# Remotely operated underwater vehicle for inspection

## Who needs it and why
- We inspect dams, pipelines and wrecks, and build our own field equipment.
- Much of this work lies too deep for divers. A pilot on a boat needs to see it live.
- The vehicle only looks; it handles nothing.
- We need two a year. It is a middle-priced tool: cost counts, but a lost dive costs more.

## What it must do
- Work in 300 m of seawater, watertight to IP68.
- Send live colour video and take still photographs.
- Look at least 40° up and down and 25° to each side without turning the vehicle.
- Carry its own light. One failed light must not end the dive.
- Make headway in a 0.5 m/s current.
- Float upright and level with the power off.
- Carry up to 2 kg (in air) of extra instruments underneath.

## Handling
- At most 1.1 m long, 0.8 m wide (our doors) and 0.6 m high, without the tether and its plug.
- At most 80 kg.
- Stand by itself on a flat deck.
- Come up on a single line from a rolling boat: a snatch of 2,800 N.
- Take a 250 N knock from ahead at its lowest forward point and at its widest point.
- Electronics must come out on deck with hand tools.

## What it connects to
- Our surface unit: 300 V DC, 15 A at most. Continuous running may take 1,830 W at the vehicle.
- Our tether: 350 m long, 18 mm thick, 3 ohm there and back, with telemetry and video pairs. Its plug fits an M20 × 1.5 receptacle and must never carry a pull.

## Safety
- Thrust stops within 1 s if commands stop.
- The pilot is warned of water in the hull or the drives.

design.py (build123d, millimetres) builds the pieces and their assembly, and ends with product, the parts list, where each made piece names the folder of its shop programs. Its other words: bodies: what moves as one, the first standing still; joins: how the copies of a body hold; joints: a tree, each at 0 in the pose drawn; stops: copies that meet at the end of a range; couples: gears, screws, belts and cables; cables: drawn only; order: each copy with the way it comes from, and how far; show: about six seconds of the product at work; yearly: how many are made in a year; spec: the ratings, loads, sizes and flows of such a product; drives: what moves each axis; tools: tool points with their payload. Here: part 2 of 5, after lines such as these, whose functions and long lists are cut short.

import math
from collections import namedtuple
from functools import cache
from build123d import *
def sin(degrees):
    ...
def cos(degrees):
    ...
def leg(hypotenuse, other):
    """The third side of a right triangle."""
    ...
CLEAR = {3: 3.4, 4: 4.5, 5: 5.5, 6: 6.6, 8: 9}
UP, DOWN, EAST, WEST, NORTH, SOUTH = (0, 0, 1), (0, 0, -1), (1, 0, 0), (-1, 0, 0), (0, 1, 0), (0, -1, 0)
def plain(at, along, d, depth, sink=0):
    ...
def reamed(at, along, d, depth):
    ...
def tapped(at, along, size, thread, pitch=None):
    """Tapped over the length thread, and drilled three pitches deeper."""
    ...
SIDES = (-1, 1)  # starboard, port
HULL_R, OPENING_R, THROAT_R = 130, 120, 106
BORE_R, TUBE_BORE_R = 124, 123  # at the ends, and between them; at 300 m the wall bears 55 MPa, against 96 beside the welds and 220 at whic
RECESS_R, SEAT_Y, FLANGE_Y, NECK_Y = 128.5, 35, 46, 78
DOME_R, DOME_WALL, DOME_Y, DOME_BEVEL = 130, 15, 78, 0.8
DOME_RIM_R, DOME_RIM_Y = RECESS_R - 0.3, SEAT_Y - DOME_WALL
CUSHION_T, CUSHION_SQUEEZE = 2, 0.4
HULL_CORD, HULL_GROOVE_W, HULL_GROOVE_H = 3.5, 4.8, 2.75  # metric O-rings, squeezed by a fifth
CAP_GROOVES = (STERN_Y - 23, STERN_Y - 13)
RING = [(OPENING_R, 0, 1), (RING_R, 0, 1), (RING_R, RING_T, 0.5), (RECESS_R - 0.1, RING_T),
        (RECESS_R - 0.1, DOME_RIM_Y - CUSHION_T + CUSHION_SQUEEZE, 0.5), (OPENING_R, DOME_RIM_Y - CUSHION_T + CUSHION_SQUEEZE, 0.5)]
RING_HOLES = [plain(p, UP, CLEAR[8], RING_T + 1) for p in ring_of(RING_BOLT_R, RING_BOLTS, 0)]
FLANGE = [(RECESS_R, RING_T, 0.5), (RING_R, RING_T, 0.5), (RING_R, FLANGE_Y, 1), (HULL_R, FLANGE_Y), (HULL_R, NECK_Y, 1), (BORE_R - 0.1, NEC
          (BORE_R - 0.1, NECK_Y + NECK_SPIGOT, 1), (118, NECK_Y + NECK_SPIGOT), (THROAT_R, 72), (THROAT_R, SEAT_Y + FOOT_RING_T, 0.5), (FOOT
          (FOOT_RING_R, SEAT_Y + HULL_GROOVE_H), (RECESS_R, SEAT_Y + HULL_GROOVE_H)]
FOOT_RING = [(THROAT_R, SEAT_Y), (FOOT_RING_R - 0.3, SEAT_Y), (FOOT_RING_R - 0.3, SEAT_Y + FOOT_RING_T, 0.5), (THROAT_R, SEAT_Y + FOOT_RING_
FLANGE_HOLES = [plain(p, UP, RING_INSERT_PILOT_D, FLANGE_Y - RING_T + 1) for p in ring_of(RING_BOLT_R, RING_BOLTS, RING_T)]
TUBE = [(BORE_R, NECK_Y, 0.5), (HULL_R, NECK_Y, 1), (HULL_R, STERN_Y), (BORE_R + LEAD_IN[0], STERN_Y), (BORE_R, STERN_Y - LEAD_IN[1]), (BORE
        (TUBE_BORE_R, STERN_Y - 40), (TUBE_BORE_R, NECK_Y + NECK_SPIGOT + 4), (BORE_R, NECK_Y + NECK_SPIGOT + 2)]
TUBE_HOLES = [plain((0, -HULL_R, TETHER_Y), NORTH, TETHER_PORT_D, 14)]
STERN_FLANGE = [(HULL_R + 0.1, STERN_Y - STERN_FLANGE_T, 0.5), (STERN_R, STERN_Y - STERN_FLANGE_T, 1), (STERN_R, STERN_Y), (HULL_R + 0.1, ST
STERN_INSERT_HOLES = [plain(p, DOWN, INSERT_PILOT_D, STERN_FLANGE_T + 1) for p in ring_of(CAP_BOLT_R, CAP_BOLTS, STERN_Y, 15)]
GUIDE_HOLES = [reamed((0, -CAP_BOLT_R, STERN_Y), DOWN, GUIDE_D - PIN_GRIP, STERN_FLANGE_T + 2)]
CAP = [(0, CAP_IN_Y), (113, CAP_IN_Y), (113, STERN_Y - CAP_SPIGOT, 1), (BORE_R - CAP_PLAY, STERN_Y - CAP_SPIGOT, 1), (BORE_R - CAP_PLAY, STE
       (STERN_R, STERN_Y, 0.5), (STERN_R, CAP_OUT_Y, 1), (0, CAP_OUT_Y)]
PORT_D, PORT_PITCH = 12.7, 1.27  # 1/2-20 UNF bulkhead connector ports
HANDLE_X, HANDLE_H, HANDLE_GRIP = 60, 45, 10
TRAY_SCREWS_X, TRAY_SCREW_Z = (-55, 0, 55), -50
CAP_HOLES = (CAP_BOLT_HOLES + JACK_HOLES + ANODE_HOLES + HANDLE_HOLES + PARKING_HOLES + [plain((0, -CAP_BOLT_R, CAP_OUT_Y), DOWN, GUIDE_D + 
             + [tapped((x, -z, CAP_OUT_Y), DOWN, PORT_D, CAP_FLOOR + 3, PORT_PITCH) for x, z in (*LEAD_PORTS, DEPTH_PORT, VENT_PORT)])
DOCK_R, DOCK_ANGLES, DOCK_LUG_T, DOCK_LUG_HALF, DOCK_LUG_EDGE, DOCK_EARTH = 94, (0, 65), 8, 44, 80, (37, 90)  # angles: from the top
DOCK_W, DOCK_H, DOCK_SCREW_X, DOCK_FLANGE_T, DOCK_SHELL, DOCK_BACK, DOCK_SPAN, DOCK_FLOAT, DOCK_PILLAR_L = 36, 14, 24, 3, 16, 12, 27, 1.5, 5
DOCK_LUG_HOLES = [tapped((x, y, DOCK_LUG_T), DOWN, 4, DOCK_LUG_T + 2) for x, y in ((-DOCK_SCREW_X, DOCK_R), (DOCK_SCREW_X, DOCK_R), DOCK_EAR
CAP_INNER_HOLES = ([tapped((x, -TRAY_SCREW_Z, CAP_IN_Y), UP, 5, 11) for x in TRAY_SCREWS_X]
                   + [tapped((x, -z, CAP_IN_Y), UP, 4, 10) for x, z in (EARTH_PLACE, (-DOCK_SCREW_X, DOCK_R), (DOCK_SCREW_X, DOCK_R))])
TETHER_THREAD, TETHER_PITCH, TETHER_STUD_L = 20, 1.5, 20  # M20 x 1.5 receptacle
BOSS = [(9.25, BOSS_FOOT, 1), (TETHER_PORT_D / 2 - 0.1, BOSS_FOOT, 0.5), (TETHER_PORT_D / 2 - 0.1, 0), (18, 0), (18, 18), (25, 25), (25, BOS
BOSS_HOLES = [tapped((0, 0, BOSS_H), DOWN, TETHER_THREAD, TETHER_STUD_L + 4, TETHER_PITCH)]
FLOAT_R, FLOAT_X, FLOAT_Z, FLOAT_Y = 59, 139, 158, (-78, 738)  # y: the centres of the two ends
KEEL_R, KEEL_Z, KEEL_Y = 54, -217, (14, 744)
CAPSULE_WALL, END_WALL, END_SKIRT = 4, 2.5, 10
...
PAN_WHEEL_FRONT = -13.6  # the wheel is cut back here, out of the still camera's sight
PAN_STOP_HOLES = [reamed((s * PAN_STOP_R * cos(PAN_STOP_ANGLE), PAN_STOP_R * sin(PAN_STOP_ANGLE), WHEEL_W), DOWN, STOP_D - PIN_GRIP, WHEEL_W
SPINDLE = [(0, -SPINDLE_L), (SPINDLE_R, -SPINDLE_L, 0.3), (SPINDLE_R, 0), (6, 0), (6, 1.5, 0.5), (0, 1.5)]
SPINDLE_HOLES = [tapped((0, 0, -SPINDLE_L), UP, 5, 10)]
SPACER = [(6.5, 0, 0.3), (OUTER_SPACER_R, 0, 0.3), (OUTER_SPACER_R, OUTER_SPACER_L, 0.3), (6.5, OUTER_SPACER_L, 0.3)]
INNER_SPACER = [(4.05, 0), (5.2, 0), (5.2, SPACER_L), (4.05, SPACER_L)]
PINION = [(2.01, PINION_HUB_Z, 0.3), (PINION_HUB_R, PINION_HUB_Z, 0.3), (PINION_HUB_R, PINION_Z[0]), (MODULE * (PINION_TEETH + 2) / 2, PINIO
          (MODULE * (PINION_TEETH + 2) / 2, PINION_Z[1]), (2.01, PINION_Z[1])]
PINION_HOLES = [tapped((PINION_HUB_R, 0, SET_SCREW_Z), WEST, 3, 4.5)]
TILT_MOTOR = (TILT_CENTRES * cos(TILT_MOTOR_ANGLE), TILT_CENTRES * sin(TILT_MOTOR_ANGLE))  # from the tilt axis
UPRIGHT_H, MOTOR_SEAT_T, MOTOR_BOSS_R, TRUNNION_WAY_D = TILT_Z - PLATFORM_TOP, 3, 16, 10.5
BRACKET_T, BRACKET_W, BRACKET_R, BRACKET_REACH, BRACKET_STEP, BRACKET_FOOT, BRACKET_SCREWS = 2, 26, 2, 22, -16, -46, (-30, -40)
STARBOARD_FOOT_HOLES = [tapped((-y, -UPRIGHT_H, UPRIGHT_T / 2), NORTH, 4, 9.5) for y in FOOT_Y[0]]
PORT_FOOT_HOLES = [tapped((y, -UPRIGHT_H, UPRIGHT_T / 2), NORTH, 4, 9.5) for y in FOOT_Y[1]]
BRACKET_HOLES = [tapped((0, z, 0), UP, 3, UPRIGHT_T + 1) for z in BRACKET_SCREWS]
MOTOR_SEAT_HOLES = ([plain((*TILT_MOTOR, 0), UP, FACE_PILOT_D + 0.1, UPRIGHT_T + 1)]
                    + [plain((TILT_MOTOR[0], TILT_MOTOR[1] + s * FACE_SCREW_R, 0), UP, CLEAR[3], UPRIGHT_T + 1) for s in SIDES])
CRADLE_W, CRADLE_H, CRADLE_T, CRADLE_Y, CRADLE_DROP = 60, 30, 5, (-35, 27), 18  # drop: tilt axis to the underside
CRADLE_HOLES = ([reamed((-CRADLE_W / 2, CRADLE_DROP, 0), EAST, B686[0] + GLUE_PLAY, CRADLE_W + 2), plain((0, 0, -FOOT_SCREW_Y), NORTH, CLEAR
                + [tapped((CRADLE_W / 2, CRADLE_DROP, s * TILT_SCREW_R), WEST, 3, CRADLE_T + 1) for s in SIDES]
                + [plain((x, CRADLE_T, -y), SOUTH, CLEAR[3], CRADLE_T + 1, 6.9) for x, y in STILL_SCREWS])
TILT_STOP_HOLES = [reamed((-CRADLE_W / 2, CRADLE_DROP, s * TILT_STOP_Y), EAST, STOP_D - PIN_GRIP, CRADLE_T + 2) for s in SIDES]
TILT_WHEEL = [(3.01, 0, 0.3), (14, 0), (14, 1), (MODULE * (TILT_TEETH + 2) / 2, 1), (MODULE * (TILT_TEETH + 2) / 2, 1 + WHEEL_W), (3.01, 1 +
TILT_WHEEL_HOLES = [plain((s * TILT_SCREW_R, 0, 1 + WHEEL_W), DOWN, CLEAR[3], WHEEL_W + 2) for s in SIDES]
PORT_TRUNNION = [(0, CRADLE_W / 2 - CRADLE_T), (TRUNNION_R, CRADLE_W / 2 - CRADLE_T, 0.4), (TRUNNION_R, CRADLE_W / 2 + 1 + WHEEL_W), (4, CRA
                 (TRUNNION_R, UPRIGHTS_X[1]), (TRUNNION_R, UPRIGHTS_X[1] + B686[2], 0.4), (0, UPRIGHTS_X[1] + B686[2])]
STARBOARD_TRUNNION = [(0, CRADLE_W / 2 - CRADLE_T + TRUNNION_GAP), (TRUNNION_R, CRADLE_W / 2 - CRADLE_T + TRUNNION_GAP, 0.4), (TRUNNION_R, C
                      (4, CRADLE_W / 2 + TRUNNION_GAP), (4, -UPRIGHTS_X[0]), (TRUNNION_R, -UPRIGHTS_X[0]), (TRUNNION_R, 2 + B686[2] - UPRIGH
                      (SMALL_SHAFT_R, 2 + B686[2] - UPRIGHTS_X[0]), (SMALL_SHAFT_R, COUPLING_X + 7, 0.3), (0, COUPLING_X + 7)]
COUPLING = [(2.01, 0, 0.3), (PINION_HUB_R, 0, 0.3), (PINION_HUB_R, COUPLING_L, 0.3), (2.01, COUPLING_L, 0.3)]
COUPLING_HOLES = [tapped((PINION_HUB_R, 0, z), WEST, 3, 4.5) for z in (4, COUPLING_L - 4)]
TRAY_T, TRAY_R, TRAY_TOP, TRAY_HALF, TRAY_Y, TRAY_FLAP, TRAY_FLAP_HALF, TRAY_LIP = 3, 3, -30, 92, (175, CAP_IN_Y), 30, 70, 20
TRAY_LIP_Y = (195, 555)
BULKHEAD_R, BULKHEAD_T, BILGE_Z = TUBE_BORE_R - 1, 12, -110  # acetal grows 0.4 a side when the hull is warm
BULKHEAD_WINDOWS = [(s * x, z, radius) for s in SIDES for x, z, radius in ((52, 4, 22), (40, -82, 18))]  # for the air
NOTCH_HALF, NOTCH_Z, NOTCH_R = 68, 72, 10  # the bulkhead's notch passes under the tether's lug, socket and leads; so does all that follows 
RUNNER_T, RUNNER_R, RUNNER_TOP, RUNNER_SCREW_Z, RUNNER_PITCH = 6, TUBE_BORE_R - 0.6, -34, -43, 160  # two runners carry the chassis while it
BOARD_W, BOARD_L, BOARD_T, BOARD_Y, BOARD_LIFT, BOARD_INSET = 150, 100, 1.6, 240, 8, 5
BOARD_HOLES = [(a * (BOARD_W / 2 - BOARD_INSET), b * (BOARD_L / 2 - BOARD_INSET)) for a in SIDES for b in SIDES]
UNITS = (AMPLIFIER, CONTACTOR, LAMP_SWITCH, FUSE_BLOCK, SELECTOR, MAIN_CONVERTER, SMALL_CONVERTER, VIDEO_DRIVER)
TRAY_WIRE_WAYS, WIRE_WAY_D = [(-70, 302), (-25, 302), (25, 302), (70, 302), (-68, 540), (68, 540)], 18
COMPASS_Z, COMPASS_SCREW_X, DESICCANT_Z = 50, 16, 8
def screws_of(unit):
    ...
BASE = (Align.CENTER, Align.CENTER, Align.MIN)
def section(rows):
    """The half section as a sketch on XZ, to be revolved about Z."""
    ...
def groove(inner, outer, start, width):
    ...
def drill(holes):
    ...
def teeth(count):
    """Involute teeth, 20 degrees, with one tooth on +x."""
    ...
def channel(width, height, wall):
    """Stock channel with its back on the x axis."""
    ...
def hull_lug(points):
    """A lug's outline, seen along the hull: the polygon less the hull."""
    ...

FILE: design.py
# ================================================================ hull


def make_hull_tube():
    with BuildPart() as tube:
        revolve(section(TUBE), Axis.Z)
        drill(TUBE_HOLES)
    return tube.part


def make_bow_flange():
    with BuildPart() as flange:
        revolve(section(FLANGE), Axis.Z)
        drill(FLANGE_HOLES)
    return flange.part


def make_stern_flange():
    with BuildPart() as flange:
        revolve(section(STERN_FLANGE), Axis.Z)
        drill(STERN_INSERT_HOLES + GUIDE_HOLES)
    return flange.part


def make_foot_ring():
    with BuildPart() as ring:
        revolve(section(FOOT_RING), Axis.Z)
    return ring.part


def make_dome_ring():
    with BuildPart() as ring:
        revolve(section(RING), Axis.Z)
        drill(RING_HOLES)
    return ring.part


def make_dome():  # a true sphere about a point just behind the cameras' tilt axis
    inner = DOME_R - DOME_WALL
    foot, mouth = (leg(DOME_R, DOME_Y - DOME_RIM_Y), DOME_RIM_Y), (leg(inner, DOME_Y - SEAT_Y), SEAT_Y)
    with BuildPart() as dome:
        with BuildSketch(Plane.XZ):
            with BuildLine():
                RadiusArc((0, DOME_Y - DOME_R), foot, -DOME_R)
                Polyline(foot, (DOME_RIM_R - 0.5, DOME_RIM_Y), (DOME_RIM_R, DOME_RIM_Y + 0.5), (DOME_RIM_R, SEAT_Y - 0.8), (DOME_RIM_R - 0.8, SEAT_Y), mouth)
                RadiusArc(mouth, (0, DOME_Y - inner), inner)
                Line((0, DOME_Y - inner), (0, DOME_Y - DOME_R))
            make_face()
        revolve(axis=Axis.Z)
        revolve(section([(0, SEAT_Y), (mouth[0] + DOME_BEVEL, SEAT_Y), (mouth[0] - DOME_BEVEL, SEAT_Y - 2 * DOME_BEVEL), (0, SEAT_Y - 2 * DOME_BEVEL)]), Axis.Z, mode=Mode.SUBTRACT)
    return dome.part


def make_dome_cushion():
    with BuildPart() as cushion:
        with BuildSketch():
            Circle(DOME_RIM_R)
            Circle(OPENING_R, mode=Mode.SUBTRACT)
        extrude(amount=CUSHION_T)
    return cushion.part


def make_stern_cap():
    with BuildPart() as cap:
        revolve(section(CAP), Axis.Z)
        for start in CAP_GROOVES:
            groove(BORE_R - HULL_GROOVE_H, BORE_R, start, HULL_GROOVE_W)
        drill(CAP_HOLES + CAP_INNER_HOLES)
    return cap.part


def make_tether_boss():
    with BuildPart() as boss:
        revolve(section(BOSS), Axis.Z)
        drill(BOSS_HOLES)
    return boss.part


def make_side_rail():
    with BuildPart() as rail:
        with BuildSketch():
            Rectangle(ANGLE_W, ANGLE_T, align=Align.MIN)
            Rectangle(ANGLE_T, ANGLE_H, align=Align.MIN)
        extrude(amount=SIDE_RAIL_L / 2, both=True)
        drill(SIDE_RAIL_HOLES)
    return rail.part


def make_float_gusset():
    inner, outer = GUSSET_X
    outline = [(inner, GUSSET_TOP), (inner, GUSSET_FOOT), (leg(HULL_R, GUSSET_FOOT), GUSSET_FOOT), (outer, GUSSET_TOP - 14), (outer, GUSSET_TOP)]
    with BuildPart() as gusset:
        extrude(hull_lug(outline), LUG_T, dir=UP)
        drill(GUSSET_HOLES + GUSSET_EYES)
    return gusset.part


def make_keel_post():
    half = CHANNEL_W / 2
    with BuildPart() as post:
        extrude(hull_lug([(BORE_R, -half), (POST_END, -half), (POST_END, half), (BORE_R, half)]), LUG_T, dir=UP)
        drill(POST_HOLES)
    return post.part


def make_leg_lug():
    near, far = LEG_T / 2, LEG_T / 2 + LEG_LUG_W
    with BuildPart() as lug:
        extrude(hull_lug([(BORE_R, near), (LEG_LUG_END, near), (LEG_LUG_END, far), (BORE_R, far)]), LEG_LUG_T, dir=UP)
        drill(LEG_LUG_HOLES)
    return lug.part


def make_lamp_lug():
    with BuildPart() as lug:
        extrude(hull_lug([(BORE_R, -LAMP_LUG_HALF), (LAMP_LUG_END, -LAMP_LUG_HALF), (LAMP_LUG_END, LAMP_LUG_HALF), (BORE_R, LAMP_LUG_HALF)]), LAMP_LUG_T, dir=UP)
        drill(LAMP_LUG_HOLES)
    return lug.part


def make_lamp_bracket():
    with BuildPart() as bracket:
        with BuildSketch():
            with Locations((LAMP_REACH, 0)):
                Rectangle(LAMP_REACH - LAMP_BRACKET_ROOT, 2 * LAMP_LUG_HALF, align=(Align.MAX, Align.CENTER))
                Circle(LAMP_LUG_HALF)
                Circle(LAMP_PILOT_R + 0.1, mode=Mode.SUBTRACT)
        extrude(amount=LAMP_LUG_T)
        drill(LAMP_LUG_HOLES + LAMP_BRACKET_HOLES)
    return bracket.part


def make_dock_lug():
    with BuildPart() as lug:
        with BuildSketch() as plan:
            with Locations((0, DOCK_LUG_EDGE)):
                Rectangle(2 * DOCK_LUG_HALF, HULL_R, align=(Align.CENTER, Align.MIN))
            Circle(TUBE_BORE_R, mode=Mode.INTERSECT)
            fillet(plan.vertices().group_by(Axis.Y)[0], 4)
            with Locations((0, DOCK_R)):
                SlotOverall(DOCK_W + 2 * DOCK_FLOAT, DOCK_H + 2 * DOCK_FLOAT, mode=Mode.SUBTRACT)
        extrude(amount=DOCK_LUG_T)
        drill(DOCK_LUG_HOLES)
    return lug.part


def make_bow_lug():
    with BuildPart() as lug:
        with BuildSketch():
            with Locations((BOW_LUG_X[0], BOW_LUG_TOP)):
                Rectangle(BOW_LUG_X[1] - BOW_LUG_X[0], THROAT_R, align=(Align.MIN, Align.MAX))
            Circle(THROAT_R, mode=Mode.INTERSECT)
        extrude(amount=BOW_LUG_T)
        drill(BOW_LUG_HOLES)
    return lug.part


def lifting_lug_plan():
    foot, top = EYE_LUG_HALF
    return hull_lug([(-foot, THROAT_R), (foot, THROAT_R), (foot, HULL_R), (top, EYE_SEAT_Z), (-top, EYE_SEAT_Z), (-foot, HULL_R)])


def make_lifting_lug():
    with BuildPart() as lug:
        extrude(lifting_lug_plan(), EYE_LUG_T, dir=UP)
        drill(EYE_HOLES)
    return lug.part


# ================================================================ floats, keel capsule, skids


def capsule_tube(radius, length):
    with BuildPart() as tube:
        with BuildSketch():
            Circle(radius)
            Circle(radius - CAPSULE_WALL, mode=Mode.SUBTRACT)
        extrude(amount=length)
    return tube.part


def capsule_end(radius):
    """A hemisphere with a straight skirt; its pole points to -z."""
    inner = radius - END_WALL
    with BuildPart() as end:
        with BuildSketch(Plane.XZ):
            with BuildLine():
                RadiusArc((0, -radius), (radius, 0), -radius)
                Polyline((radius, 0), (radius, END_SKIRT), (inner, END_SKIRT), (inner, 0))
                RadiusArc((inner, 0), (0, -inner), inner)
                Line((0, -inner), (0, -radius))
            make_face()
        revolve(axis=Axis.Z)
    return end.part


def make_float_tube():
    return capsule_tube(FLOAT_R, FLOAT_TUBE_L)


def make_keel_tube():
    return capsule_tube(KEEL_R, KEEL_TUBE_L)


def make_float_end():
    return capsule_end(FLOAT_R)


def make_keel_end():
    return capsule_end(KEEL_R)


def capsule_rail(span, holes):
    with BuildPart() as rail:
        extrude(channel(CHANNEL_W, CHANNEL_H, CHANNEL_T), span[1] - span[0])
        drill(holes)
    return rail.part


def make_float_rail():
    return capsule_rail(FLOAT_RAIL_Y, FLOAT_RAIL_HOLES)


def make_keel_rail():
    return capsule_rail(KEEL_RAIL_Y, KEEL_RAIL_HOLES)


SKID_CORNER, SKID_EDGE_R = 5, 1  # round-edge flat bar
SKID_RISE = Plane((0, SKID_Y[0] - SKID_BEND_R * sin(SKID_ANGLE), SKID_T + SKID_BEND_R * (1 - cos(SKID_ANGLE))),
                  x_dir=(0, -cos(SKID_ANGLE), sin(SKID_ANGLE)), z_dir=(0, sin(SKID_ANGLE), cos(SKID_ANGLE)))  # the raised tip's upper face


def make_skid():
    with BuildPart() as skid:
        with BuildSketch(Plane.XZ.offset(-SKID_Y[0])):
            RectangleRounded(SKID_W, SKID_T, SKID_EDGE_R, align=(Align.CENTER, Align.MIN))
        extrude(amount=SKID_Y[0] - SKID_Y[1])
        revolve(skid.faces().sort_by(Axis.Y)[0], Axis((0, SKID_Y[0], SKID_T + SKID_BEND_R), WEST), SKID_ANGLE)
        extrude(skid.faces().filter_by(Axis((0, 0, 0), SKID_RISE.x_dir))[0], SKID_TIP, dir=SKID_RISE.x_dir)
        with BuildSketch(SKID_RISE):  # the tip's two corners
            with Locations(*[(SKID_TIP, s * SKID_W / 2) for s in SIDES]):
                RegularPolygon(SKID_CORNER, 4)
        extrude(amount=-SKID_T, mode=Mode.SUBTRACT)
        drill(SKID_HOLES)
    return skid.part


def leg_bar(holes):
    with BuildPart() as bar:
        with BuildSketch(Plane.XY.offset(LEG_TOP)):
            Rectangle(LEG_T, LEG_W)
        extrude(amount=LEG_FOOT - LEG_TOP + LEG_T)
        split(bisect_by=Plane((0, 0, LEG_FOOT), z_dir=(-sin(LEG_ANGLE), 0, cos(LEG_ANGLE))), keep=Keep.BOTTOM)
        drill(holes)
    return bar.part


def make_skid_leg():
    return leg_bar(LEG_HOLES)


def make_after_leg():
    return leg_bar(LEG_HOLES + CLAMP_HOLES)


# ================================================================ thruster and its mount


def make_motor_housing():
    with BuildPart() as housing:
        revolve(section(HOUSING), Axis.Z)
        drill(HOUSING_HOLES)
    return housing.part


def make_front_housing():
    with BuildPart() as housing:
        revolve(section(FRONT), Axis.Z)
        groove(FRONT_SEAT_R - GROOVE_H, FRONT_SEAT_R, FRONT_GROOVE_Z, GROOVE_W)
        groove(NOSE_SEAT_R - GROOVE_H, NOSE_SEAT_R, NOSE_GROOVE_Z, GROOVE_W)
        groove(SEAL_R, *CIRCLIP_GROOVE)
        with Locations(*[hole.at for hole in TIE_HOLES]):
            Hole(TIE_SINK_D / 2, TIE_SINK_H)
        drill(TIE_HOLES + FRONT_HOLES)
    return housing.part


def make_thruster_nose():
    with BuildPart() as nose:
        revolve(section(NOSE), Axis.Z)
        with Locations(*[hole.at for hole in OIL_PORTS]):
            Cylinder(SERVICE_SPOT_D / 2, NOSE_TIP_Z - OIL_PORT_Z, align=BASE, mode=Mode.SUBTRACT)
        drill(NOSE_HOLES + OIL_PORTS)
    return nose.part


def strut_plan():
    """The ring with its four arms, seen along the shaft."""
    with BuildSketch() as plan:
        Circle(BODY_R + 0.5)
        with PolarLocations(0, STRUTS):
            Rectangle(DUCT_R + 2, STRUT_W, align=(Align.MIN, Align.CENTER))
        fillet([v for v in plan.vertices() if abs(math.hypot(v.X, v.Y) - BODY_R - 0.5) < 0.01], STRUT_ROOT_R)
    return plan.sketch


def make_strut_ring():
    with BuildPart() as ring:
        revolve(section(STRUT_RING), Axis.Z)
        extrude(strut_plan(), STRUT_TOP_Z + 1, mode=Mode.INTERSECT)
        drill(STRUT_FOOT_HOLES + STRUT_END_HOLES)
    return ring.part


def make_vertical_duct():
    with BuildPart() as duct:
        revolve(section(VERTICAL_DUCT), Axis.Z)
        drill(DUCT_HOLES)
    return duct.part


def make_stern_duct():
    with BuildPart() as duct:
        revolve(section(STERN_DUCT), Axis.Z)
        drill(DUCT_HOLES)
    return duct.part


def make_end_cap():
    with BuildPart() as cap:
        revolve(section(END_CAP), Axis.Z)
        groove(CAP_SEAT_R - GROOVE_H, CAP_SEAT_R, END_GROOVE_Z, GROOVE_W)
        with BuildSketch(Plane(SOCKET_AT, z_dir=SOCKET_WAY)):
            Circle(SPOT_D / 2)
        extrude(amount=5, mode=Mode.SUBTRACT)
        drill(END_CAP_HOLES + SOCKET_HOLES + TEST_PORT + END_PROBE_HOLES)
    return cap.part


def make_bearing_plate():
    with BuildPart() as plate:
        revolve(section(BEARING_PLATE), Axis.Z)
        drill(BEARING_PLATE_HOLES)
    return plate.part


KEY_SEAT = Plane((ROTOR_SEAT_R - KEY_DEPTH, 0, KEY_Z), x_dir=UP, z_dir=EAST)


def make_propeller_shaft():
    with BuildPart() as shaft:
        revolve(section(SHAFT), Axis.Z)
        for radius, start, width in CLIP_GROOVES:
            groove(radius, ROTOR_SEAT_R, start, width)
        with BuildSketch(KEY_SEAT):
            SlotOverall(KEY_L, KEY_W)
        extrude(amount=KEY_W, mode=Mode.SUBTRACT)
        drill(SHAFT_HOLES)
    return shaft.part


def make_right_propeller():
    """Four Kaplan blades of even pitch, alike on both faces so that they push both ways."""
    bottom = SHOULDER_Z + WASHER_T
    with BuildPart() as blade:
        for radius, chord, thickness in BLADE_ROWS:
            lean = math.degrees(math.atan2(PROP_PITCH, 2 * math.pi * radius))
            x, y = (chord - BLADE_EDGE) / 2, BLADE_EDGE / 2
            with BuildSketch(Plane((radius, 0, BLADE_Z), x_dir=(0, cos(lean), sin(lean)), z_dir=EAST)):
                with BuildLine():
                    for s in SIDES:  # a face, then an edge
                        ThreePointArc((-s * x, s * y), (0, s * thickness / 2), (s * x, s * y))
                        ThreePointArc((s * x, s * y), (s * chord / 2, 0), (s * x, -s * y))
                make_face()
        loft()
        Cylinder(PROP_R, 2 * HUB_TOP_Z, rotation=(0, 0, 180), mode=Mode.INTERSECT)
    with BuildPart() as screw:
        revolve(section([(4.15, bottom, 0.5), (HUB_R, bottom, 0.5), (HUB_R, HUB_TOP_Z - 14), (10, HUB_TOP_Z), (4.15, HUB_TOP_Z)]), Axis((0, 0, 0), UP))
        with PolarLocations(0, BLADES, start_angle=65):
            add(blade.part)
        with BuildSketch(Plane.XY.offset(bottom)):  # slot for the drive pin
            Rectangle(21, 3.3)
        extrude(amount=PIN_Z + 2 - bottom, mode=Mode.SUBTRACT)
    return screw.part


def make_left_propeller():
    with BuildPart() as screw:
        mirror(make_right_propeller(), about=Plane.XZ)
    return screw.part


def mount_plan():
    with BuildSketch() as plan:
        RectangleRounded(MOUNT_L, MOUNT_H, 2)
        with GridLocations(2 * MOUNT_HOLE_Y, 2 * MOUNT_HOLE_Z, 2, 2):
            Circle(CLEAR[6] / 2, mode=Mode.SUBTRACT)
    return plan.sketch


def make_side_plate():
    with BuildPart() as plate:
        extrude(mount_plan(), MOUNT_T)
        Hole(STANDOFF_PIN_R + 0.1)
    return plate.part


def make_stern_plate():
    with BuildPart() as plate:
        extrude(mount_plan(), MOUNT_T)
        with Locations((0, -STERN_DROP)):  # places the standoff, and takes its plug weld
            Hole(3)
    return plate.part


def make_long_standoff():
    with BuildPart() as rod:
        revolve(section(LONG_STANDOFF), Axis.Z)
    return rod.part


def make_short_standoff():
    with BuildPart() as rod:
        revolve(section(SHORT_STANDOFF), Axis.Z)
        split(bisect_by=Plane((0, 0, 0), z_dir=(sin(STERN_TOE), 0, cos(STERN_TOE))))
    return rod.part

SADDLE_HOLES = [plain((SADDLE_R + SADDLE_T, 0, 0), WEST, 2 * STANDOFF_PIN_R + 0.2, SADDLE_T + 1)]


def make_thruster_saddle():
    with BuildPart() as saddle:
        with BuildSketch(Plane.XZ.rotated((0, 0, -SADDLE_ANGLE))):
            with Locations((SADDLE_R, 0)):
                Rectangle(SADDLE_T, SADDLE_L, align=(Align.MIN, Align.CENTER))
        revolve(axis=Axis.Z, revolution_arc=2 * SADDLE_ANGLE)
        drill(SADDLE_HOLES)
    return saddle.part


# ================================================================ lamp


def make_lamp_body():
    with BuildPart() as body:
        revolve(section(LAMP_BODY), Axis.Z)
        drill(LAMP_PORT + LAMP_HOLES)
    return body.part


def make_lamp_bezel():
    with BuildPart() as bezel:
        revolve(section(BEZEL), Axis.Z)
        with BuildSketch():
            with PolarLocations(GRIP_R - FLUTE_DEPTH + FLUTE_R, FLUTES):
                Circle(FLUTE_R)
        extrude(amount=BEZEL_L, mode=Mode.SUBTRACT)
    return bezel.part


def make_reflector():
    with BuildPart() as reflector:
        revolve(section(REFLECTOR), Axis.Z)
        drill(REFLECTOR_HOLES)
    return reflector.part


def make_lamp_gasket():
    with BuildPart() as gasket:
        with BuildSketch():
            Circle(GASKET_R)
            Circle(GASKET_BORE_R, mode=Mode.SUBTRACT)
            with PolarLocations(GASKET_BORE_R, GASKET_TEETH):
                Circle(GASKET_NOTCH_R, mode=Mode.SUBTRACT)
        extrude(amount=GASKET_T)
    return gasket.part


# ================================================================ camera head


def pan_block_plan():
    """A cross; the corners against the bow lugs are relieved."""
    with BuildSketch() as plan:
        with Locations((0, BLOCK_Y[0])):
            Rectangle(2 * BLOCK_HALF, BLOCK_Y[1] - BLOCK_Y[0], align=(Align.CENTER, Align.MIN))
        with Locations((0, BOW_LUG_BACK)):
            Rectangle(2 * BLOCK_WING, WING_BACK - BOW_LUG_BACK, align=(Align.CENTER, Align.MIN))
        fillet([v for v in plan.vertices() if abs(v.X) < BLOCK_WING - 1 and abs(v.Y - WING_BACK) < 0.01], 5.5)
        with Locations(*[(s * (BLOCK_HALF + 1.5), BOW_LUG_BACK - 1.5) for s in SIDES]):
            Circle(BLOCK_CORNER_R, mode=Mode.SUBTRACT)
        chamfer(plan.vertices().group_by(Axis.Y)[0], 1)
    return plan.sketch


def make_pan_block():
    with BuildPart() as block:
        extrude(Pos(0, 0, BLOCK_BOTTOM) * pan_block_plan(), BLOCK_TOP - BLOCK_BOTTOM)
        with Locations(*[(s * (BLOCK_HALF + BLOCK_WING / 2), 0, WING_BOTTOM) for s in SIDES]):
            Box(BLOCK_WING, 100, 20, align=(Align.CENTER, Align.CENTER, Align.MAX), mode=Mode.SUBTRACT)
        with Locations((0, SHELF_Y, SHELF_Z)):
            Box(100, 30, 20, align=(Align.CENTER, Align.MIN, Align.MIN), mode=Mode.SUBTRACT)
        with Locations((0, 0, BLOCK_TOP)):
            CounterBoreHole(BLOCK_BORE_D / 2, SEAT_688 / 2, BLOCK_SEAT_H)
            CounterSinkHole(SEAT_688 / 2, SEAT_688 / 2 + 0.3, depth=1, counter_sink_angle=90)
        drill(BLOCK_TOP_HOLES + BLOCK_DOWEL_HOLES + BLOCK_FACE_HOLES)
    return block.part


def face_holes(centre, angle):
    """Pilot and screw holes, as (x, y, d), for the face of a gearmotor or potentiometer."""
    x, y = centre
    return [(x, y, FACE_PILOT_D + 0.1)] + [(x + s * FACE_SCREW_R * cos(angle), y + s * FACE_SCREW_R * sin(angle), CLEAR[3]) for s in SIDES]


DRIVE_PLATE_HOLES = [plain((x, y, DRIVE_PLATE_T), DOWN, d, DRIVE_PLATE_T + 1)
                     for x, y, d in (*face_holes(PAN_MOTOR, 90), *face_holes(PAN_POT, 90), *((x, y, CLEAR[4]) for x, y in SHELF_SCREWS), (*HARNESS_SCREW, CLEAR[5]))]
DRIVE_PLATE_HOLES += [reamed((x, y, DRIVE_PLATE_T), DOWN, DOWEL_D + 0.03, DRIVE_PLATE_T + 2) for x, y in SHELF_DOWELS]


def make_pan_drive_plate():
    left, right, back = PAN_POT[0] - POT_R - 1, HARNESS_SCREW[0] + 12, PAN_MOTOR[1] + 15
    with BuildPart() as plate:
        with BuildSketch() as plan:
            with BuildLine():
                Polyline((-BLOCK_HALF, SHELF_Y + 0.5), (BLOCK_HALF, SHELF_Y + 0.5), (right, HARNESS_SCREW[1] - 8), (right, back), (left, back), (left, SHELF_Y + 18), close=True)
            make_face()
            fillet(plan.vertices(), 3)
        extrude(amount=DRIVE_PLATE_T)
        drill(DRIVE_PLATE_HOLES)
    return plate.part


def make_platform():
    with BuildPart() as platform:
        with BuildSketch() as plan:
            with Locations((0, PLATFORM_Y[0])):
                Rectangle(2 * PLATFORM_HALF, PLATFORM_Y[1] - PLATFORM_Y[0], align=(Align.CENTER, Align.MIN))
                Rectangle(2 * NOTCH[0], 2 * NOTCH[1], mode=Mode.SUBTRACT)
            fillet(plan.vertices(), 2)
        extrude(amount=PLATFORM_T)
        drill(PLATFORM_HOLES)
    return platform.part


def gear_wheel(rows, count, holes):
    """rows: the blank, whose largest radius spans the teeth."""
    tip = max(row[0] for row in rows)
    low, high = (row[1] for row in rows if row[0] == tip)
    rim = tip - 3 * MODULE
    with BuildPart() as wheel:
        revolve(section([(min(r, rim), *rest) for r, *rest in rows]), Axis.Z)
        drill(holes)
        with BuildSketch(Plane.XY.offset(low)):
            add(teeth(count))
            Circle(rim - 1, mode=Mode.SUBTRACT)
        extrude(amount=high - low)
    return wheel.part


def make_pan_wheel():
    with BuildPart() as wheel:
        add(gear_wheel(PAN_WHEEL, PAN_TEETH, PAN_WHEEL_HOLES + PAN_STOP_HOLES))
        split(bisect_by=Plane((0, PAN_WHEEL_FRONT, 0), z_dir=NORTH))
    return wheel.part


def make_tilt_wheel():
    return gear_wheel(TILT_WHEEL, TILT_TEETH, TILT_WHEEL_HOLES)


def make_pinion():
    return gear_wheel(PINION, PINION_TEETH, PINION_HOLES)


def make_pan_spindle():
    with BuildPart() as spindle:
        revolve(section(SPINDLE), Axis.Z)
        drill(SPINDLE_HOLES)
    return spindle.part


def make_bearing_spacer():
    with BuildPart() as spacer:
        revolve(section(SPACER), Axis.Z)
    return spacer.part


def make_inner_spacer():
    with BuildPart() as spacer:
        revolve(section(INNER_SPACER), Axis.Z)
    return spacer.part


def starboard_upright_plan():
    with BuildSketch() as plan:
        Rectangle(2 * UPRIGHT_R, UPRIGHT_H, align=(Align.CENTER, Align.MAX))
        Circle(UPRIGHT_R)
    return plan.sketch


def port_upright_plan():
    """The starboard outline, with a shoulder forward that carries the tilt motor."""
    (x, y), slope = TILT_MOTOR, TILT_MOTOR_ANGLE - 180 + math.degrees(math.acos((MOTOR_BOSS_R - UPRIGHT_R) / TILT_CENTRES))
    top, shoulder = (UPRIGHT_R * cos(slope), UPRIGHT_R * sin(slope)), (x + MOTOR_BOSS_R * cos(slope), y + MOTOR_BOSS_R * sin(slope))
    with BuildSketch() as plan:
        with BuildLine():
            Polyline((x - MOTOR_BOSS_R, y), (x - MOTOR_BOSS_R, -UPRIGHT_H), (UPRIGHT_R, -UPRIGHT_H), (UPRIGHT_R, 0))
            RadiusArc((UPRIGHT_R, 0), top, -UPRIGHT_R)
            Line(top, shoulder)
            RadiusArc(shoulder, (x - MOTOR_BOSS_R, y), -MOTOR_BOSS_R)
        make_face()
    return plan.sketch


def bearing_seat():
    """The seat of a 686 bearing in an upright's inner face, z = 0, with its lead-in."""
    seat = SEAT_686 / 2
    revolve(section([(0, 0), (seat + 0.3, 0), (seat, 0.3), (seat, B686[2]), (TRUNNION_WAY_D / 2, B686[2]), (TRUNNION_WAY_D / 2, UPRIGHT_T), (0, UPRIGHT_T)]), Axis.Z, mode=Mode.SUBTRACT)


def make_starboard_upright():
    with BuildPart() as upright:
        extrude(starboard_upright_plan(), UPRIGHT_T)
        bearing_seat()
        drill(STARBOARD_FOOT_HOLES + BRACKET_HOLES)
    return upright.part


def make_port_upright():
    with BuildPart() as upright:
        extrude(port_upright_plan(), UPRIGHT_T)
        bearing_seat()
        with Locations((*TILT_MOTOR, UPRIGHT_T)):
            Hole(MOTOR_R + 0.5, UPRIGHT_T - MOTOR_SEAT_T)
        drill(PORT_FOOT_HOLES + MOTOR_SEAT_HOLES)
    return upright.part


def make_camera_cradle():
    with BuildPart() as cradle:
        extrude(Pos(0, 0, -CRADLE_Y[1]) * channel(CRADLE_W, CRADLE_H, CRADLE_T), CRADLE_Y[1] - CRADLE_Y[0])
        drill(CRADLE_HOLES + TILT_STOP_HOLES)
    return cradle.part


def make_port_trunnion():
    with BuildPart() as trunnion:
        revolve(section(PORT_TRUNNION), Axis.Z)
    return trunnion.part


def make_starboard_trunnion():
    with BuildPart() as trunnion:
        revolve(section(STARBOARD_TRUNNION), Axis.Z)
    return trunnion.part


def make_coupling():
    with BuildPart() as coupling:
        revolve(section(COUPLING), Axis.Z)
        drill(COUPLING_HOLES)
    return coupling.part


BRACKET_TOP = POT_R + 1
POT_BRACKET_HOLES = ([plain((x, y, BRACKET_REACH + BRACKET_T), DOWN, d, BRACKET_T + 1) for x, y, d in face_holes((0, 0), 0)]
                     + [plain((0, y, BRACKET_T), DOWN, CLEAR[3], BRACKET_T + 1) for y in BRACKET_SCREWS])


def make_pot_bracket():
    """A Z of sheet: its foot lies on z = 0, the tilt axis is the z axis."""
    t, reach, step = BRACKET_T, BRACKET_REACH, BRACKET_STEP
    with BuildPart() as bracket:
        with BuildSketch(Plane.YZ) as side:
            with BuildLine():
                Polyline((BRACKET_FOOT, 0), (step, 0), (step, reach), (BRACKET_TOP, reach), (BRACKET_TOP, reach + t), (step - t, reach + t), (step - t, t), (BRACKET_FOOT, t), close=True)
            make_face()
            for radius, places in ((BRACKET_R, [(step, reach), (step - t, t)]), (BRACKET_R + t, [(step, 0), (step - t, reach + t)])):
                fillet([v for v in side.vertices() if any(math.dist((v.X, v.Y), p) < 0.01 for p in places)], radius)
        extrude(amount=BRACKET_W / 2, both=True)
        drill(POT_BRACKET_HOLES)
    return bracket.part


# ================================================================ chassis


def tray_holes():
    """(x, y, d) of each plain hole in the tray's deck."""
    return [(x, BOARD_Y + y, CLEAR[3]) for x, y in BOARD_HOLES] + [(x, y, WIRE_WAY_D) for x, y in TRAY_WIRE_WAYS]


def tray_flange(edge, outward, length, drop):
    """A flange bent down from the deck; edge is the middle of the line where its bend starts."""
    outer = TRAY_R + TRAY_T
    plane = Plane(edge, x_dir=outward, z_dir=Vector(outward).cross(Vector(UP)))
    with BuildSketch(plane) as flange:
        with Locations((0, -outer)):
            Circle(outer)
            Circle(TRAY_R, mode=Mode.SUBTRACT)
            Rectangle(outer, outer, align=Align.MIN, mode=Mode.INTERSECT)
        with Locations((TRAY_R, -drop)):
            Rectangle(TRAY_T, drop - outer, align=Align.MIN)
    extrude(flange.sketch, length / 2, both=True)


TRAY_BEND = TRAY_R + TRAY_T
TRAY_DECK = (TRAY_HALF - TRAY_BEND, TRAY_Y[0] + TRAY_BEND, TRAY_Y[1] - TRAY_BEND)  # half width, front and back of the flat deck
TRAY_UNIT_HOLES = [plain((x, y, TRAY_TOP - TRAY_T * (unit.side > 0)), (0, 0, unit.side), CLEAR[3], TRAY_T + 1, 6.9) for unit in UNITS for x, y in screws_of(unit)]
TRAY_FLAP_HOLES = [plain((x, y, TRAY_SCREW_Z), way, CLEAR[5], TRAY_T + 1) for x in TRAY_SCREWS_X for y, way in zip(TRAY_Y, (NORTH, SOUTH))]
TRAY_LIP_HOLES = [plain((s * TRAY_HALF, sum(TRAY_LIP_Y) / 2 + k * RUNNER_PITCH, RUNNER_SCREW_Z), (-s, 0, 0), CLEAR[4], TRAY_T + 1) for s in SIDES for k in (-1, 0, 1)]


def tray_deck():
    """The flat deck, cut back at its corners where the flanges end."""
    half, front, back = TRAY_DECK
    with BuildSketch() as deck:
        with Locations((0, sum(TRAY_LIP_Y) / 2)):
            Rectangle(2 * half, TRAY_LIP_Y[1] - TRAY_LIP_Y[0])
        with Locations((0, (front + back) / 2)):
            Rectangle(2 * TRAY_FLAP_HALF, back - front)
        for x, y, d in tray_holes():
            with Locations((x, y)):
                Circle(d / 2, mode=Mode.SUBTRACT)
    return deck.sketch


def make_tray():
    half, front, back = TRAY_DECK
    with BuildPart() as tray:
        extrude(Pos(0, 0, TRAY_TOP) * tray_deck(), -TRAY_T)
        for s in SIDES:
            tray_flange((s * half, sum(TRAY_LIP_Y) / 2, TRAY_TOP), (s, 0, 0), TRAY_LIP_Y[1] - TRAY_LIP_Y[0], TRAY_LIP)
        for y, way in ((front, SOUTH), (back, NORTH)):
            tray_flange((0, y, TRAY_TOP), way, 2 * TRAY_FLAP_HALF, TRAY_FLAP)
        drill(TRAY_UNIT_HOLES + TRAY_FLAP_HOLES + TRAY_LIP_HOLES)
    return tray.part


RUNNER_L = TRAY_LIP_Y[1] - TRAY_LIP_Y[0]
RUNNER_HEEL = round(-leg(RUNNER_R, TRAY_HALF + RUNNER_T), 1)  # where its bevel meets the bore
RUNNER = [(0, RUNNER_TOP), (0, RUNNER_HEEL - 4), (RUNNER_T - 4, RUNNER_HEEL - 4), (RUNNER_T, RUNNER_HEEL), (RUNNER_T, RUNNER_TOP)]
RUNNER_HOLES = [plain((RUNNER_T, RUNNER_SCREW_Z, k * RUNNER_PITCH), WEST, CLEAR[4], RUNNER_T + 1) for k in (-1, 0, 1)]


def make_runner():
    with BuildPart() as runner:
        with BuildSketch():
            Polygon(*RUNNER, align=None)
        extrude(amount=RUNNER_L / 2, both=True)
        drill(RUNNER_HOLES)
    return runner.part


BULKHEAD = [(0, 0), (BULKHEAD_R, 0, 1.5), (BULKHEAD_R, BULKHEAD_T, 1), (0, BULKHEAD_T)]
BULKHEAD_HOLES = ([tapped((x, -TRAY_SCREW_Z, BULKHEAD_T), DOWN, 5, BULKHEAD_T + 2) for x in TRAY_SCREWS_X]
                  + [tapped((x, -z, BULKHEAD_T), DOWN, 4, BULKHEAD_T + 2) for x, z in ((0, BILGE_Z), (0, DESICCANT_Z), (-COMPASS_SCREW_X, COMPASS_Z), (COMPASS_SCREW_X, COMPASS_Z))])
BULKHEAD_DOCK = Rot(0, 0, DOCK_ANGLES[1]) * Pos(0, -DOCK_R)
BULKHEAD_DOCK_HOLES = [tapped(tuple((BULKHEAD_DOCK * Pos(s * DOCK_SCREW_X, 0, BULKHEAD_T)).position), DOWN, 4, BULKHEAD_T + 2) for s in SIDES]


def make_bulkhead():
    with BuildPart() as disc:
        revolve(section(BULKHEAD), Axis.Z)
        for x, z, radius in BULKHEAD_WINDOWS:
            with Locations((x, -z)):
                Hole(radius)
        with BuildSketch():
            with Locations((0, -NOTCH_Z)):
                RectangleRounded(2 * NOTCH_HALF, BULKHEAD_R, NOTCH_R, align=(Align.CENTER, Align.MAX))
            with Locations(BULKHEAD_DOCK):
                SlotOverall(DOCK_W, DOCK_H)
        extrude(amount=BULKHEAD_T, mode=Mode.SUBTRACT)
        drill(BULKHEAD_HOLES + BULKHEAD_DOCK_HOLES)
    return disc.part


def make_controller_board():
    with BuildPart() as board:
        with BuildSketch():
            Rectangle(BOARD_W, BOARD_L)
            with Locations(*BOARD_HOLES):
                Circle(1.6, mode=Mode.SUBTRACT)
        extrude(amount=BOARD_T)
    return board.part


# ================================================================ bought parts

CAP_HEADS = {3: (5.5, 2.5), 4: (7, 3), 5: (8.5, 4), 6: (10, 5), 6.35: (9.5, 4.76), 8: (13, 6)}  # across, key
BUTTON_HEADS = {3: (5.7, 1.65, 2), 4: (7.6, 2.2, 2.5), 5: (9.5, 2.75, 3), 6: (10.5, 3.3, 4)}  # across, high, key


def hexagon(flats, z):
    with BuildSketch(Plane.XY.offset(z)) as sketch:
        RegularPolygon(flats / 2, 6, major_radius=False)
    return sketch.sketch


def turned(rows):
    with BuildPart() as part:
        revolve(section(rows), Axis.Z)
    return part.part


def socket_screw(d, length, head, top, key, depth):
    with BuildPart() as screw:
        revolve(section([(0, -length), (d / 2, -length, 0.1 * d), *head, (0, top)]), Axis.Z)
        extrude(hexagon(key, top), -depth, mode=Mode.SUBTRACT)
    return screw.part


def cap_screw(d, length):
    across, key = CAP_HEADS[d]
    return socket_screw(d, length, [(d / 2, 0), (across / 2, 0), (across / 2, d, 0.09 * d)], d, key, 0.55 * d)


def button_screw(d, length):
    across, high, key = BUTTON_HEADS[d]
    return socket_screw(d, length, [(d / 2, 0), (across / 2, 0), (across / 2, 0.15 * high), (0.45 * across, 0.45 * high), (0.33 * across, high)], high, key, 0.6 * high)


def sunk_screw(d, length):
    return socket_screw(d, length, [(d / 2, -0.62 * d), (1.12 * d, 0)], 0, 0.64 * d, 0.45 * d)


def set_screw(d, length):
    return socket_screw(d, length, [(d / 2, 0)], 0, d / 2, 0.5 * d)


def hexagon_screw(d, length, flats, height):
    with BuildPart() as screw:
        add(nut(d, flats, height))
        revolve(section([(0, -length), (d / 2, -length, 0.1 * d), (d / 2, height), (0, height)]), Axis.Z)
    return screw.part


def dowel(d, length):
    return turned([(0, 0), (d / 2, 0, 0.1 * d), (d / 2, length, 0.1 * d), (0, length)])


def washer(bore, outside, thickness):
    return turned([(bore / 2, 0), (outside / 2, 0), (outside / 2, thickness), (bore / 2, thickness)])


def nut(d, flats, height, crown=()):
    """crown: the half section of a nylon collar or a dome on top."""
    with BuildPart() as part:
        extrude(hexagon(flats, 0), height)
        revolve(section([(d / 2, 0), (flats / 2, 0), (0.58 * flats, 0.06 * flats), (0.58 * flats, height - 0.06 * flats), (flats / 2, height), (d / 2, height)]), Axis.Z, mode=Mode.INTERSECT)
        if crown:
            revolve(section(list(crown)), Axis.Z)
    return part.part


def lock_nut(d, flats, height, overall):
    return nut(d, flats, height, [(d / 2, height), (0.47 * flats, height), (0.4 * flats, overall), (d / 2, overall)])


CAP_NUT_THREAD = 11


def dome_nut():
    return nut(8, 13, 6.4, [(4, 6.4), (6.15, 6.4), *((6.15 * cos(a), 7.85 + 6.15 * sin(a)) for a in range(0, 90, 15)), (0, 14), (0, CAP_NUT_THREAD), (4, CAP_NUT_THREAD)])


def o_ring(bore, cord, stretch=0):
    """stretch: how much its groove widens it."""
    with BuildPart() as ring:
        Torus((bore + stretch + cord) / 2, cord / 2)
    return ring.part


def grommet(hole, panel):
    """For a panel between z = 0 and z = -panel; the small lip is pushed through."""
    r = hole / 2
    return turned([(r - 2, 1.5, 0.5), (r - 2, -panel - 1.5, 0.5), (r - 0.5, -panel - 1.5), (r + 0.6, -panel - 0.3), (r + 0.6, -panel), (r, -panel), (r, 0), (r + 1.5, 0), (r + 1.5, 1.5, 1)])


def bearing_rings(size):
    """Inner and outer ring; the shields lie a little below the outer ring's faces. The balls are one ring with the outer, and run in the inner's raceway"""
    bore, outside, width = size
    land, rim = (bore + 0.32 * (outside - bore)) / 2, (outside - 0.24 * (outside - bore)) / 2
    pitch_r, ball_r = (bore + outside) / 4, 0.15 * (outside - bore)
    with BuildPart() as inner:
        revolve(section([(bore / 2, 0, 0.3), (land, 0), (land, width), (bore / 2, width, 0.3)]), Axis.Z)
        with Locations((0, 0, width / 2)):
            Torus(pitch_r, ball_r + 0.1, mode=Mode.SUBTRACT)
    with BuildPart() as outer:
        revolve(section([(land + 0.2, 0.3), (rim, 0.3), (rim, 0), (outside / 2, 0, 0.3), (outside / 2, width, 0.3), (rim, width), (rim, width - 0.3), (land + 0.2, width - 0.3)]), Axis.Z)
        with Locations((0, 0, width / 2)):
            Torus(pitch_r, ball_r)
    return inner.part, outer.part


def e_clip(size):
    bore, outside, thickness = size
    with BuildPart() as clip:
        with BuildSketch():
            Circle(outside / 2)
            Circle(bore / 2, mode=Mode.SUBTRACT)
            Rectangle(outside, 0.85 * bore, align=(Align.MIN, Align.CENTER), mode=Mode.SUBTRACT)
        extrude(amount=thickness)
    return clip.part


def circlip():
    """For a bore, as it sits in its groove, with a lug for the pliers on each side of its gap."""
    rim, gap = CIRCLIP_D / 2, 5
    with BuildPart() as clip:
        with BuildSketch():
            Circle(rim)
            Circle(rim - CIRCLIP_W, mode=Mode.SUBTRACT)
            with PolarLocations(rim - CIRCLIP_LUG / 2 - 0.1, 2, -24, 96):
                Circle(CIRCLIP_LUG / 2)
                Circle(1, mode=Mode.SUBTRACT)
            Rectangle(CIRCLIP_D, gap, align=(Align.MIN, Align.CENTER), mode=Mode.SUBTRACT)
        extrude(amount=CIRCLIP_T)
    return clip.part


def service_plug():
    return socket_screw(SERVICE_D, SERVICE_L, [(SERVICE_D / 2, 0), (6, 0), (6, 4, 0.6)], 4, 4, 4)


def parallel_key():
    with BuildPart() as key:
        with BuildSketch(KEY_SEAT):
            SlotOverall(KEY_L, KEY_W)
        extrude(amount=KEY_W)
    return key.part


def stator():
    (a, b), bore = STACK_Z, ROTOR_R + 0.5
    return turned([(22, a - WINDING, 2), (34, a - WINDING, 2), (34, a), (STATOR_R, a, 0.3), (STATOR_R, b, 0.5), (34, b), (34, b + WINDING, 2), (22, b + WINDING, 2), (22, b), (bore, b), (bore, a), (22, a)])


def rotor():
    with BuildPart() as part:
        revolve(section([(ROTOR_SEAT_R, STACK_Z[0], 0.5), (ROTOR_R, STACK_Z[0], 0.5), (ROTOR_R, STACK_Z[1], 0.5), (ROTOR_SEAT_R, STACK_Z[1], 0.5)]), Axis.Z)
        Box(ROTOR_SEAT_R + 2.3, KEY_W, 100, align=(Align.MIN, Align.CENTER, Align.CENTER), mode=Mode.SUBTRACT)
    return part.part


def seal_parts():
    """The rubber cup, the ceramic seat in it, and the sprung carbon head on its bellows; cup and bellows are drawn a little into what they grip."""
    (a, b), rim, bellows = SEAL_Z, SEAL_R + 0.4, SEAL_LAND_R - 0.015
    cup = turned([(7, a), (rim, a, 0.5), (rim, b), (10, b), (10, a + 1.5), (7, a + 1.5)])
    seat = turned([(5.6, a + 1.5), (10, a + 1.5), (10, b), (5.6, b)])
    head = turned([(6, b), (8, b), (8, b + 2), (10.5, b + 2), (10.5, SHOULDER_Z, 1), (bellows, SHOULDER_Z), (bellows, b + 3), (6, b + 3)])
    return cup, seat, head


def rubber_pad(radius, width, angles):
    with BuildPart() as pad:
        with BuildSketch(Plane.XZ.rotated((0, 0, angles[0]))):
            with Locations((radius, 0)):
                Rectangle(CHAFE_T, width, align=(Align.MIN, Align.CENTER))
        revolve(axis=Axis.Z, revolution_arc=angles[1] - angles[0])
    return pad.part


def keel_ballast():
    inner = KEEL_R - CAPSULE_WALL
    with BuildPart() as ballast:
        with BuildSketch(Plane.XY.offset(BALLAST_Y[0])):
            Circle(inner)
            with Locations((BALLAST_H - inner, 0)):
                Rectangle(inner, 2 * inner, align=(Align.MAX, Align.CENTER), mode=Mode.INTERSECT)
        extrude(amount=BALLAST_Y[1] - BALLAST_Y[0])
    return ballast.part


def eye_bolt():
    """Its collar bears on z = 0, and its eye stands in YZ."""
    with BuildPart() as bolt:
        revolve(section([(0, -EYE_SHANK_L), (6, -EYE_SHANK_L, 1), (6, 0), (EYE_BORE / 2, 0), (EYE_BORE / 2, 3), (7, 8), (0, 8)]), Axis.Z)
        with Locations((0, 0, EYE_CENTRE)):
            Torus((EYE_BORE + EYE_BAR) / 2, EYE_BAR / 2 - 0.01, rotation=(0, 90, 0))
    return bolt.part


def snap_hook():
    """An open oval of rod about the middle of its lower bow, and its gate with the sleeve that locks it."""
    half, straight = HOOK_W / 2, HOOK_L - HOOK_W
    with BuildPart() as hook:
        with BuildSketch(Plane((half, 0, straight))):
            Circle(HOOK_D / 2)
        bow = revolve(axis=Axis((0, 0, straight), SOUTH), revolution_arc=180)
        mirror(bow, about=Plane.XY.offset(straight / 2))
        with Locations((half, 0)):
            Cylinder(HOOK_D / 2, straight, align=BASE)
    with BuildPart() as gate:
        with Locations((-half, 0, straight / 2)):
            Cylinder(HOOK_D / 2, straight)
            Cylinder(HOOK_D / 2 + 1.5, 20)
    return hook.part, gate.part


def bridge_handle():
    with BuildPart() as handle:
        with BuildSketch(Plane.XZ) as side:
            Rectangle(2 * HANDLE_X + 22, HANDLE_H, align=(Align.CENTER, Align.MIN))
            Rectangle(2 * HANDLE_X - 22, HANDLE_H - 14, align=(Align.CENTER, Align.MIN), mode=Mode.SUBTRACT)
            fillet(side.vertices().filter_by(lambda v: v.Y > 1), 10)
        extrude(amount=10, both=True)
        with Locations(*[(s * HANDLE_X, 0, HANDLE_H) for s in SIDES]):
            CounterBoreHole(CLEAR[6] / 2, 6, HANDLE_H - HANDLE_GRIP)
    return handle.part


def dock_half(front):
    """Flange and back of a drawer connector, which mates toward front: 1 for the socket, -1 for the plug."""
    with BuildPart() as half:
        with BuildSketch():
            RectangleRounded(2 * DOCK_SCREW_X + 12, DOCK_H + 4, 3)
            with GridLocations(2 * DOCK_SCREW_X, 0, 2, 1):
                Circle(CLEAR[4] / 2, mode=Mode.SUBTRACT)
        extrude(amount=DOCK_FLANGE_T)
        with BuildSketch(Plane.XY.offset(DOCK_FLANGE_T * (front < 0))):
            SlotOverall(DOCK_W - 1, DOCK_H - 1)
        extrude(amount=-front * DOCK_BACK)
    return half.part


def dock_socket():
    with BuildPart() as socket:
        add(dock_half(1))
        with BuildSketch(Plane.XY.offset(DOCK_FLANGE_T)):
            SlotOverall(DOCK_W, DOCK_H)
            SlotOverall(DOCK_W - 5, DOCK_H - 5, mode=Mode.SUBTRACT)
        extrude(amount=DOCK_SHELL)
        chamfer(socket.faces().sort_by(Axis.Z)[-1].inner_wires()[0].edges(), DOCK_FLOAT)
    return socket.part


def dock_plug():
    with BuildPart() as plug:
        add(dock_half(-1))
        with BuildSketch():
            SlotOverall(DOCK_W - 5.2, DOCK_H - 5.2)
        extrude(amount=DOCK_FLANGE_T + 3 - DOCK_SPAN)
        chamfer(plug.faces().sort_by(Axis.Z)[0].edges(), DOCK_FLOAT)
    return plug.part


def dock_pillar():
    with BuildPart() as pillar:
        extrude(hexagon(7, 0), DOCK_PILLAR_L)
        revolve(section([(0, -8), (2, -8, 0.4), (2, 0), (0, 0)]), Axis.Z)
        with Locations((0, 0, DOCK_PILLAR_L)):
            Hole(2, 12)
    return pillar.part


def hose_band(radius, back, half, width, screw_angle, curved=False, padded=False):
    """A worm-drive band round a tube and round what lies against it on +x: a rail's back, or a curved saddle, with corners at (back, +-half)."""
    touch = math.degrees(math.atan2(half, back) + math.acos(radius / math.hypot(back, half)))
    upper, lower = ((radius * cos(touch), s * radius * sin(touch)) for s in (1, -1))
    with BuildSketch() as inside:
        with BuildLine():
            if padded:
                at = lambda r, angle: (r * cos(angle), r * sin(angle))
                (a, b), over = CHAFE_ANGLES, radius + CHAFE_T
                ramp = math.degrees(math.acos(radius / over))
                RadiusArc(upper, at(radius, a - ramp), -radius)
                Line(at(radius, a - ramp), at(over, a))
                RadiusArc(at(over, a), at(over, b), -over)
                Line(at(over, b), at(radius, b + ramp))
                RadiusArc(at(radius, b + ramp), lower, -radius)
            else:
                ThreePointArc(upper, (-radius, 0), lower)
            Line(lower, (back, -half))
            ThreePointArc((back, -half), (math.hypot(back, half), 0), (back, half)) if curved else Line((back, -half), (back, half))
            Line((back, half), upper)
        make_face()
    reach = radius + 5.4 + CHAFE_T * padded
    worm = Plane((reach * cos(screw_angle), reach * sin(screw_angle), 0), x_dir=UP, z_dir=(-sin(screw_angle), cos(screw_angle), 0))
    with BuildPart() as band:
        extrude(offset(inside.sketch, BAND_T, mode=Mode.PRIVATE), width / 2, both=True)
        pitch = math.degrees(3.2 / radius)
        with PolarLocations(radius, BAND_SLOTS, screw_angle + 6 * pitch, BAND_SLOTS * pitch):  # the slots that the worm runs in
            Box(8, 1.4, 7, mode=Mode.SUBTRACT)
        with BuildSketch(worm):
            RectangleRounded(BAND_W - 1, 10.2, 3)
        extrude(amount=11, both=True)
        with BuildSketch(worm.offset(11)):
            RegularPolygon(4, 6, major_radius=False)
        extrude(amount=7)
        extrude(inside.sketch, width, both=True, mode=Mode.SUBTRACT)
    return band.part

def cable_tie(width, depth, d):
    """Round a bar, below y = 0, and the round thing of diameter d that lies on it."""
    r, half = d / 2, width / 2
    touch = math.degrees(math.acos(r / math.hypot(half, r)) - math.atan2(r, half))
    with BuildSketch() as inside:
        with Locations((0, r)):
            Circle(r)
        Polygon((-half, -depth), (half, -depth), (half, 0), (r * cos(touch), r + r * sin(touch)), (-r * cos(touch), r + r * sin(touch)), (-half, 0), align=None)
    with BuildPart() as tie:
        extrude(offset(inside.sketch, 1, mode=Mode.PRIVATE), 1.8, both=True)
        with Locations((half + 2.5, -2)):
            Box(5, 5, 6)
        extrude(inside.sketch, 4, both=True, mode=Mode.SUBTRACT)
    return tie.part


def trim_weight():
    with BuildPart() as weight:
        Box(WEIGHT_W, WEIGHT_L, WEIGHT_H, align=BASE)
        chamfer(weight.edges().group_by(Axis.Z)[-1], 3)
        with Locations(*[(0, s * WEIGHT_PITCH / 2, WEIGHT_H) for s in SIDES]):
            CounterBoreHole(CLEAR[6] / 2, 6, WEIGHT_H - WEIGHT_GRIP)
    return weight.part


SOCKET_THREAD_L, SOCKET_H, PLUG_END, INNER_PLUG_END = 13, 20, 46, -29


def port_fitting(above):
    """A 1/2-20 UNF stud under a hexagon with its face seal; above is the half section on top of it."""
    with BuildPart() as fitting:
        revolve(section([(0, -SOCKET_THREAD_L), (PORT_D / 2, -SOCKET_THREAD_L, 1), (PORT_D / 2, 1), *above]), Axis.Z)
        extrude(hexagon(19, 0), 7)
    return fitting.part


def wet_plug():
    return turned([(7.5, 9), (10, 9, 0.5), (10, 28, 1.5), (7.5, 28), (7.5, 36), (5, PLUG_END), (0, PLUG_END), (0, SOCKET_H), (7.5, SOCKET_H)])


def inner_plug():
    """It plugs on the dry end of a socket's stud."""
    return turned([(0, INNER_PLUG_END), (5, INNER_PLUG_END, 1.5), (5, -SOCKET_THREAD_L), (0, -SOCKET_THREAD_L)])


def dummy_plug():
    return turned([(7.5, 9), (10, 9, 0.5), (10, 28, 1.5), (7.5, 28), (7.5, 34, 2), (0, 34), (0, SOCKET_H), (7.5, SOCKET_H)])


def parking_stud():
    with BuildPart() as stud:
        revolve(section([(0, -10), (3, -10, 0.6), (3, 1), (7.5, 1), (7.5, SOCKET_H, 0.5), (0, SOCKET_H)]), Axis.Z)
        extrude(hexagon(17, 0), 7)
    return stud.part


TETHER_TOP, SLEEVE_R, SLEEVE_Z = 184, 19, (12, 32)  # the locking sleeve screws on, M38 x 1.5


def tether_parts():
    """The receptacle, and the plug with its locking sleeve and taped bend restrictor; z from the top of the boss."""
    mouth, top = SLEEVE_Z
    with BuildPart() as receptacle:
        revolve(section([(0, -TETHER_STUD_L), (TETHER_THREAD / 2, -TETHER_STUD_L, 1), (TETHER_THREAD / 2, 1), (SLEEVE_R, 1), (SLEEVE_R, top, 1), (0, top)]), Axis.Z)
        extrude(hexagon(41, 0), 10)
    plug = turned([(SLEEVE_R, mouth), (31, mouth, 1), (31, 45, 2), (16, 45), (16, 54), (17.5, 56), (17.5, 60), (16, 62), (16, 70), (18, 72), (18, 78), (15, 82), (15.5, 120), (17, 165),
                   (17, TETHER_TOP, 3), (0, TETHER_TOP), (0, top), (SLEEVE_R, top)])
    return receptacle.part, plug


def lamp_glass():
    a, b = GLASS_Z
    with BuildPart() as glass:
        with BuildSketch(Plane.XZ):
            with BuildLine():
                Polyline((24.5, a), (GLASS_R, a), (GLASS_R, b), (0, b), (0, a - 8))
                RadiusArc((0, a - 8), (24.5, a), -41.5)
            make_face()
        revolve(axis=Axis.Z)
    return glass.part
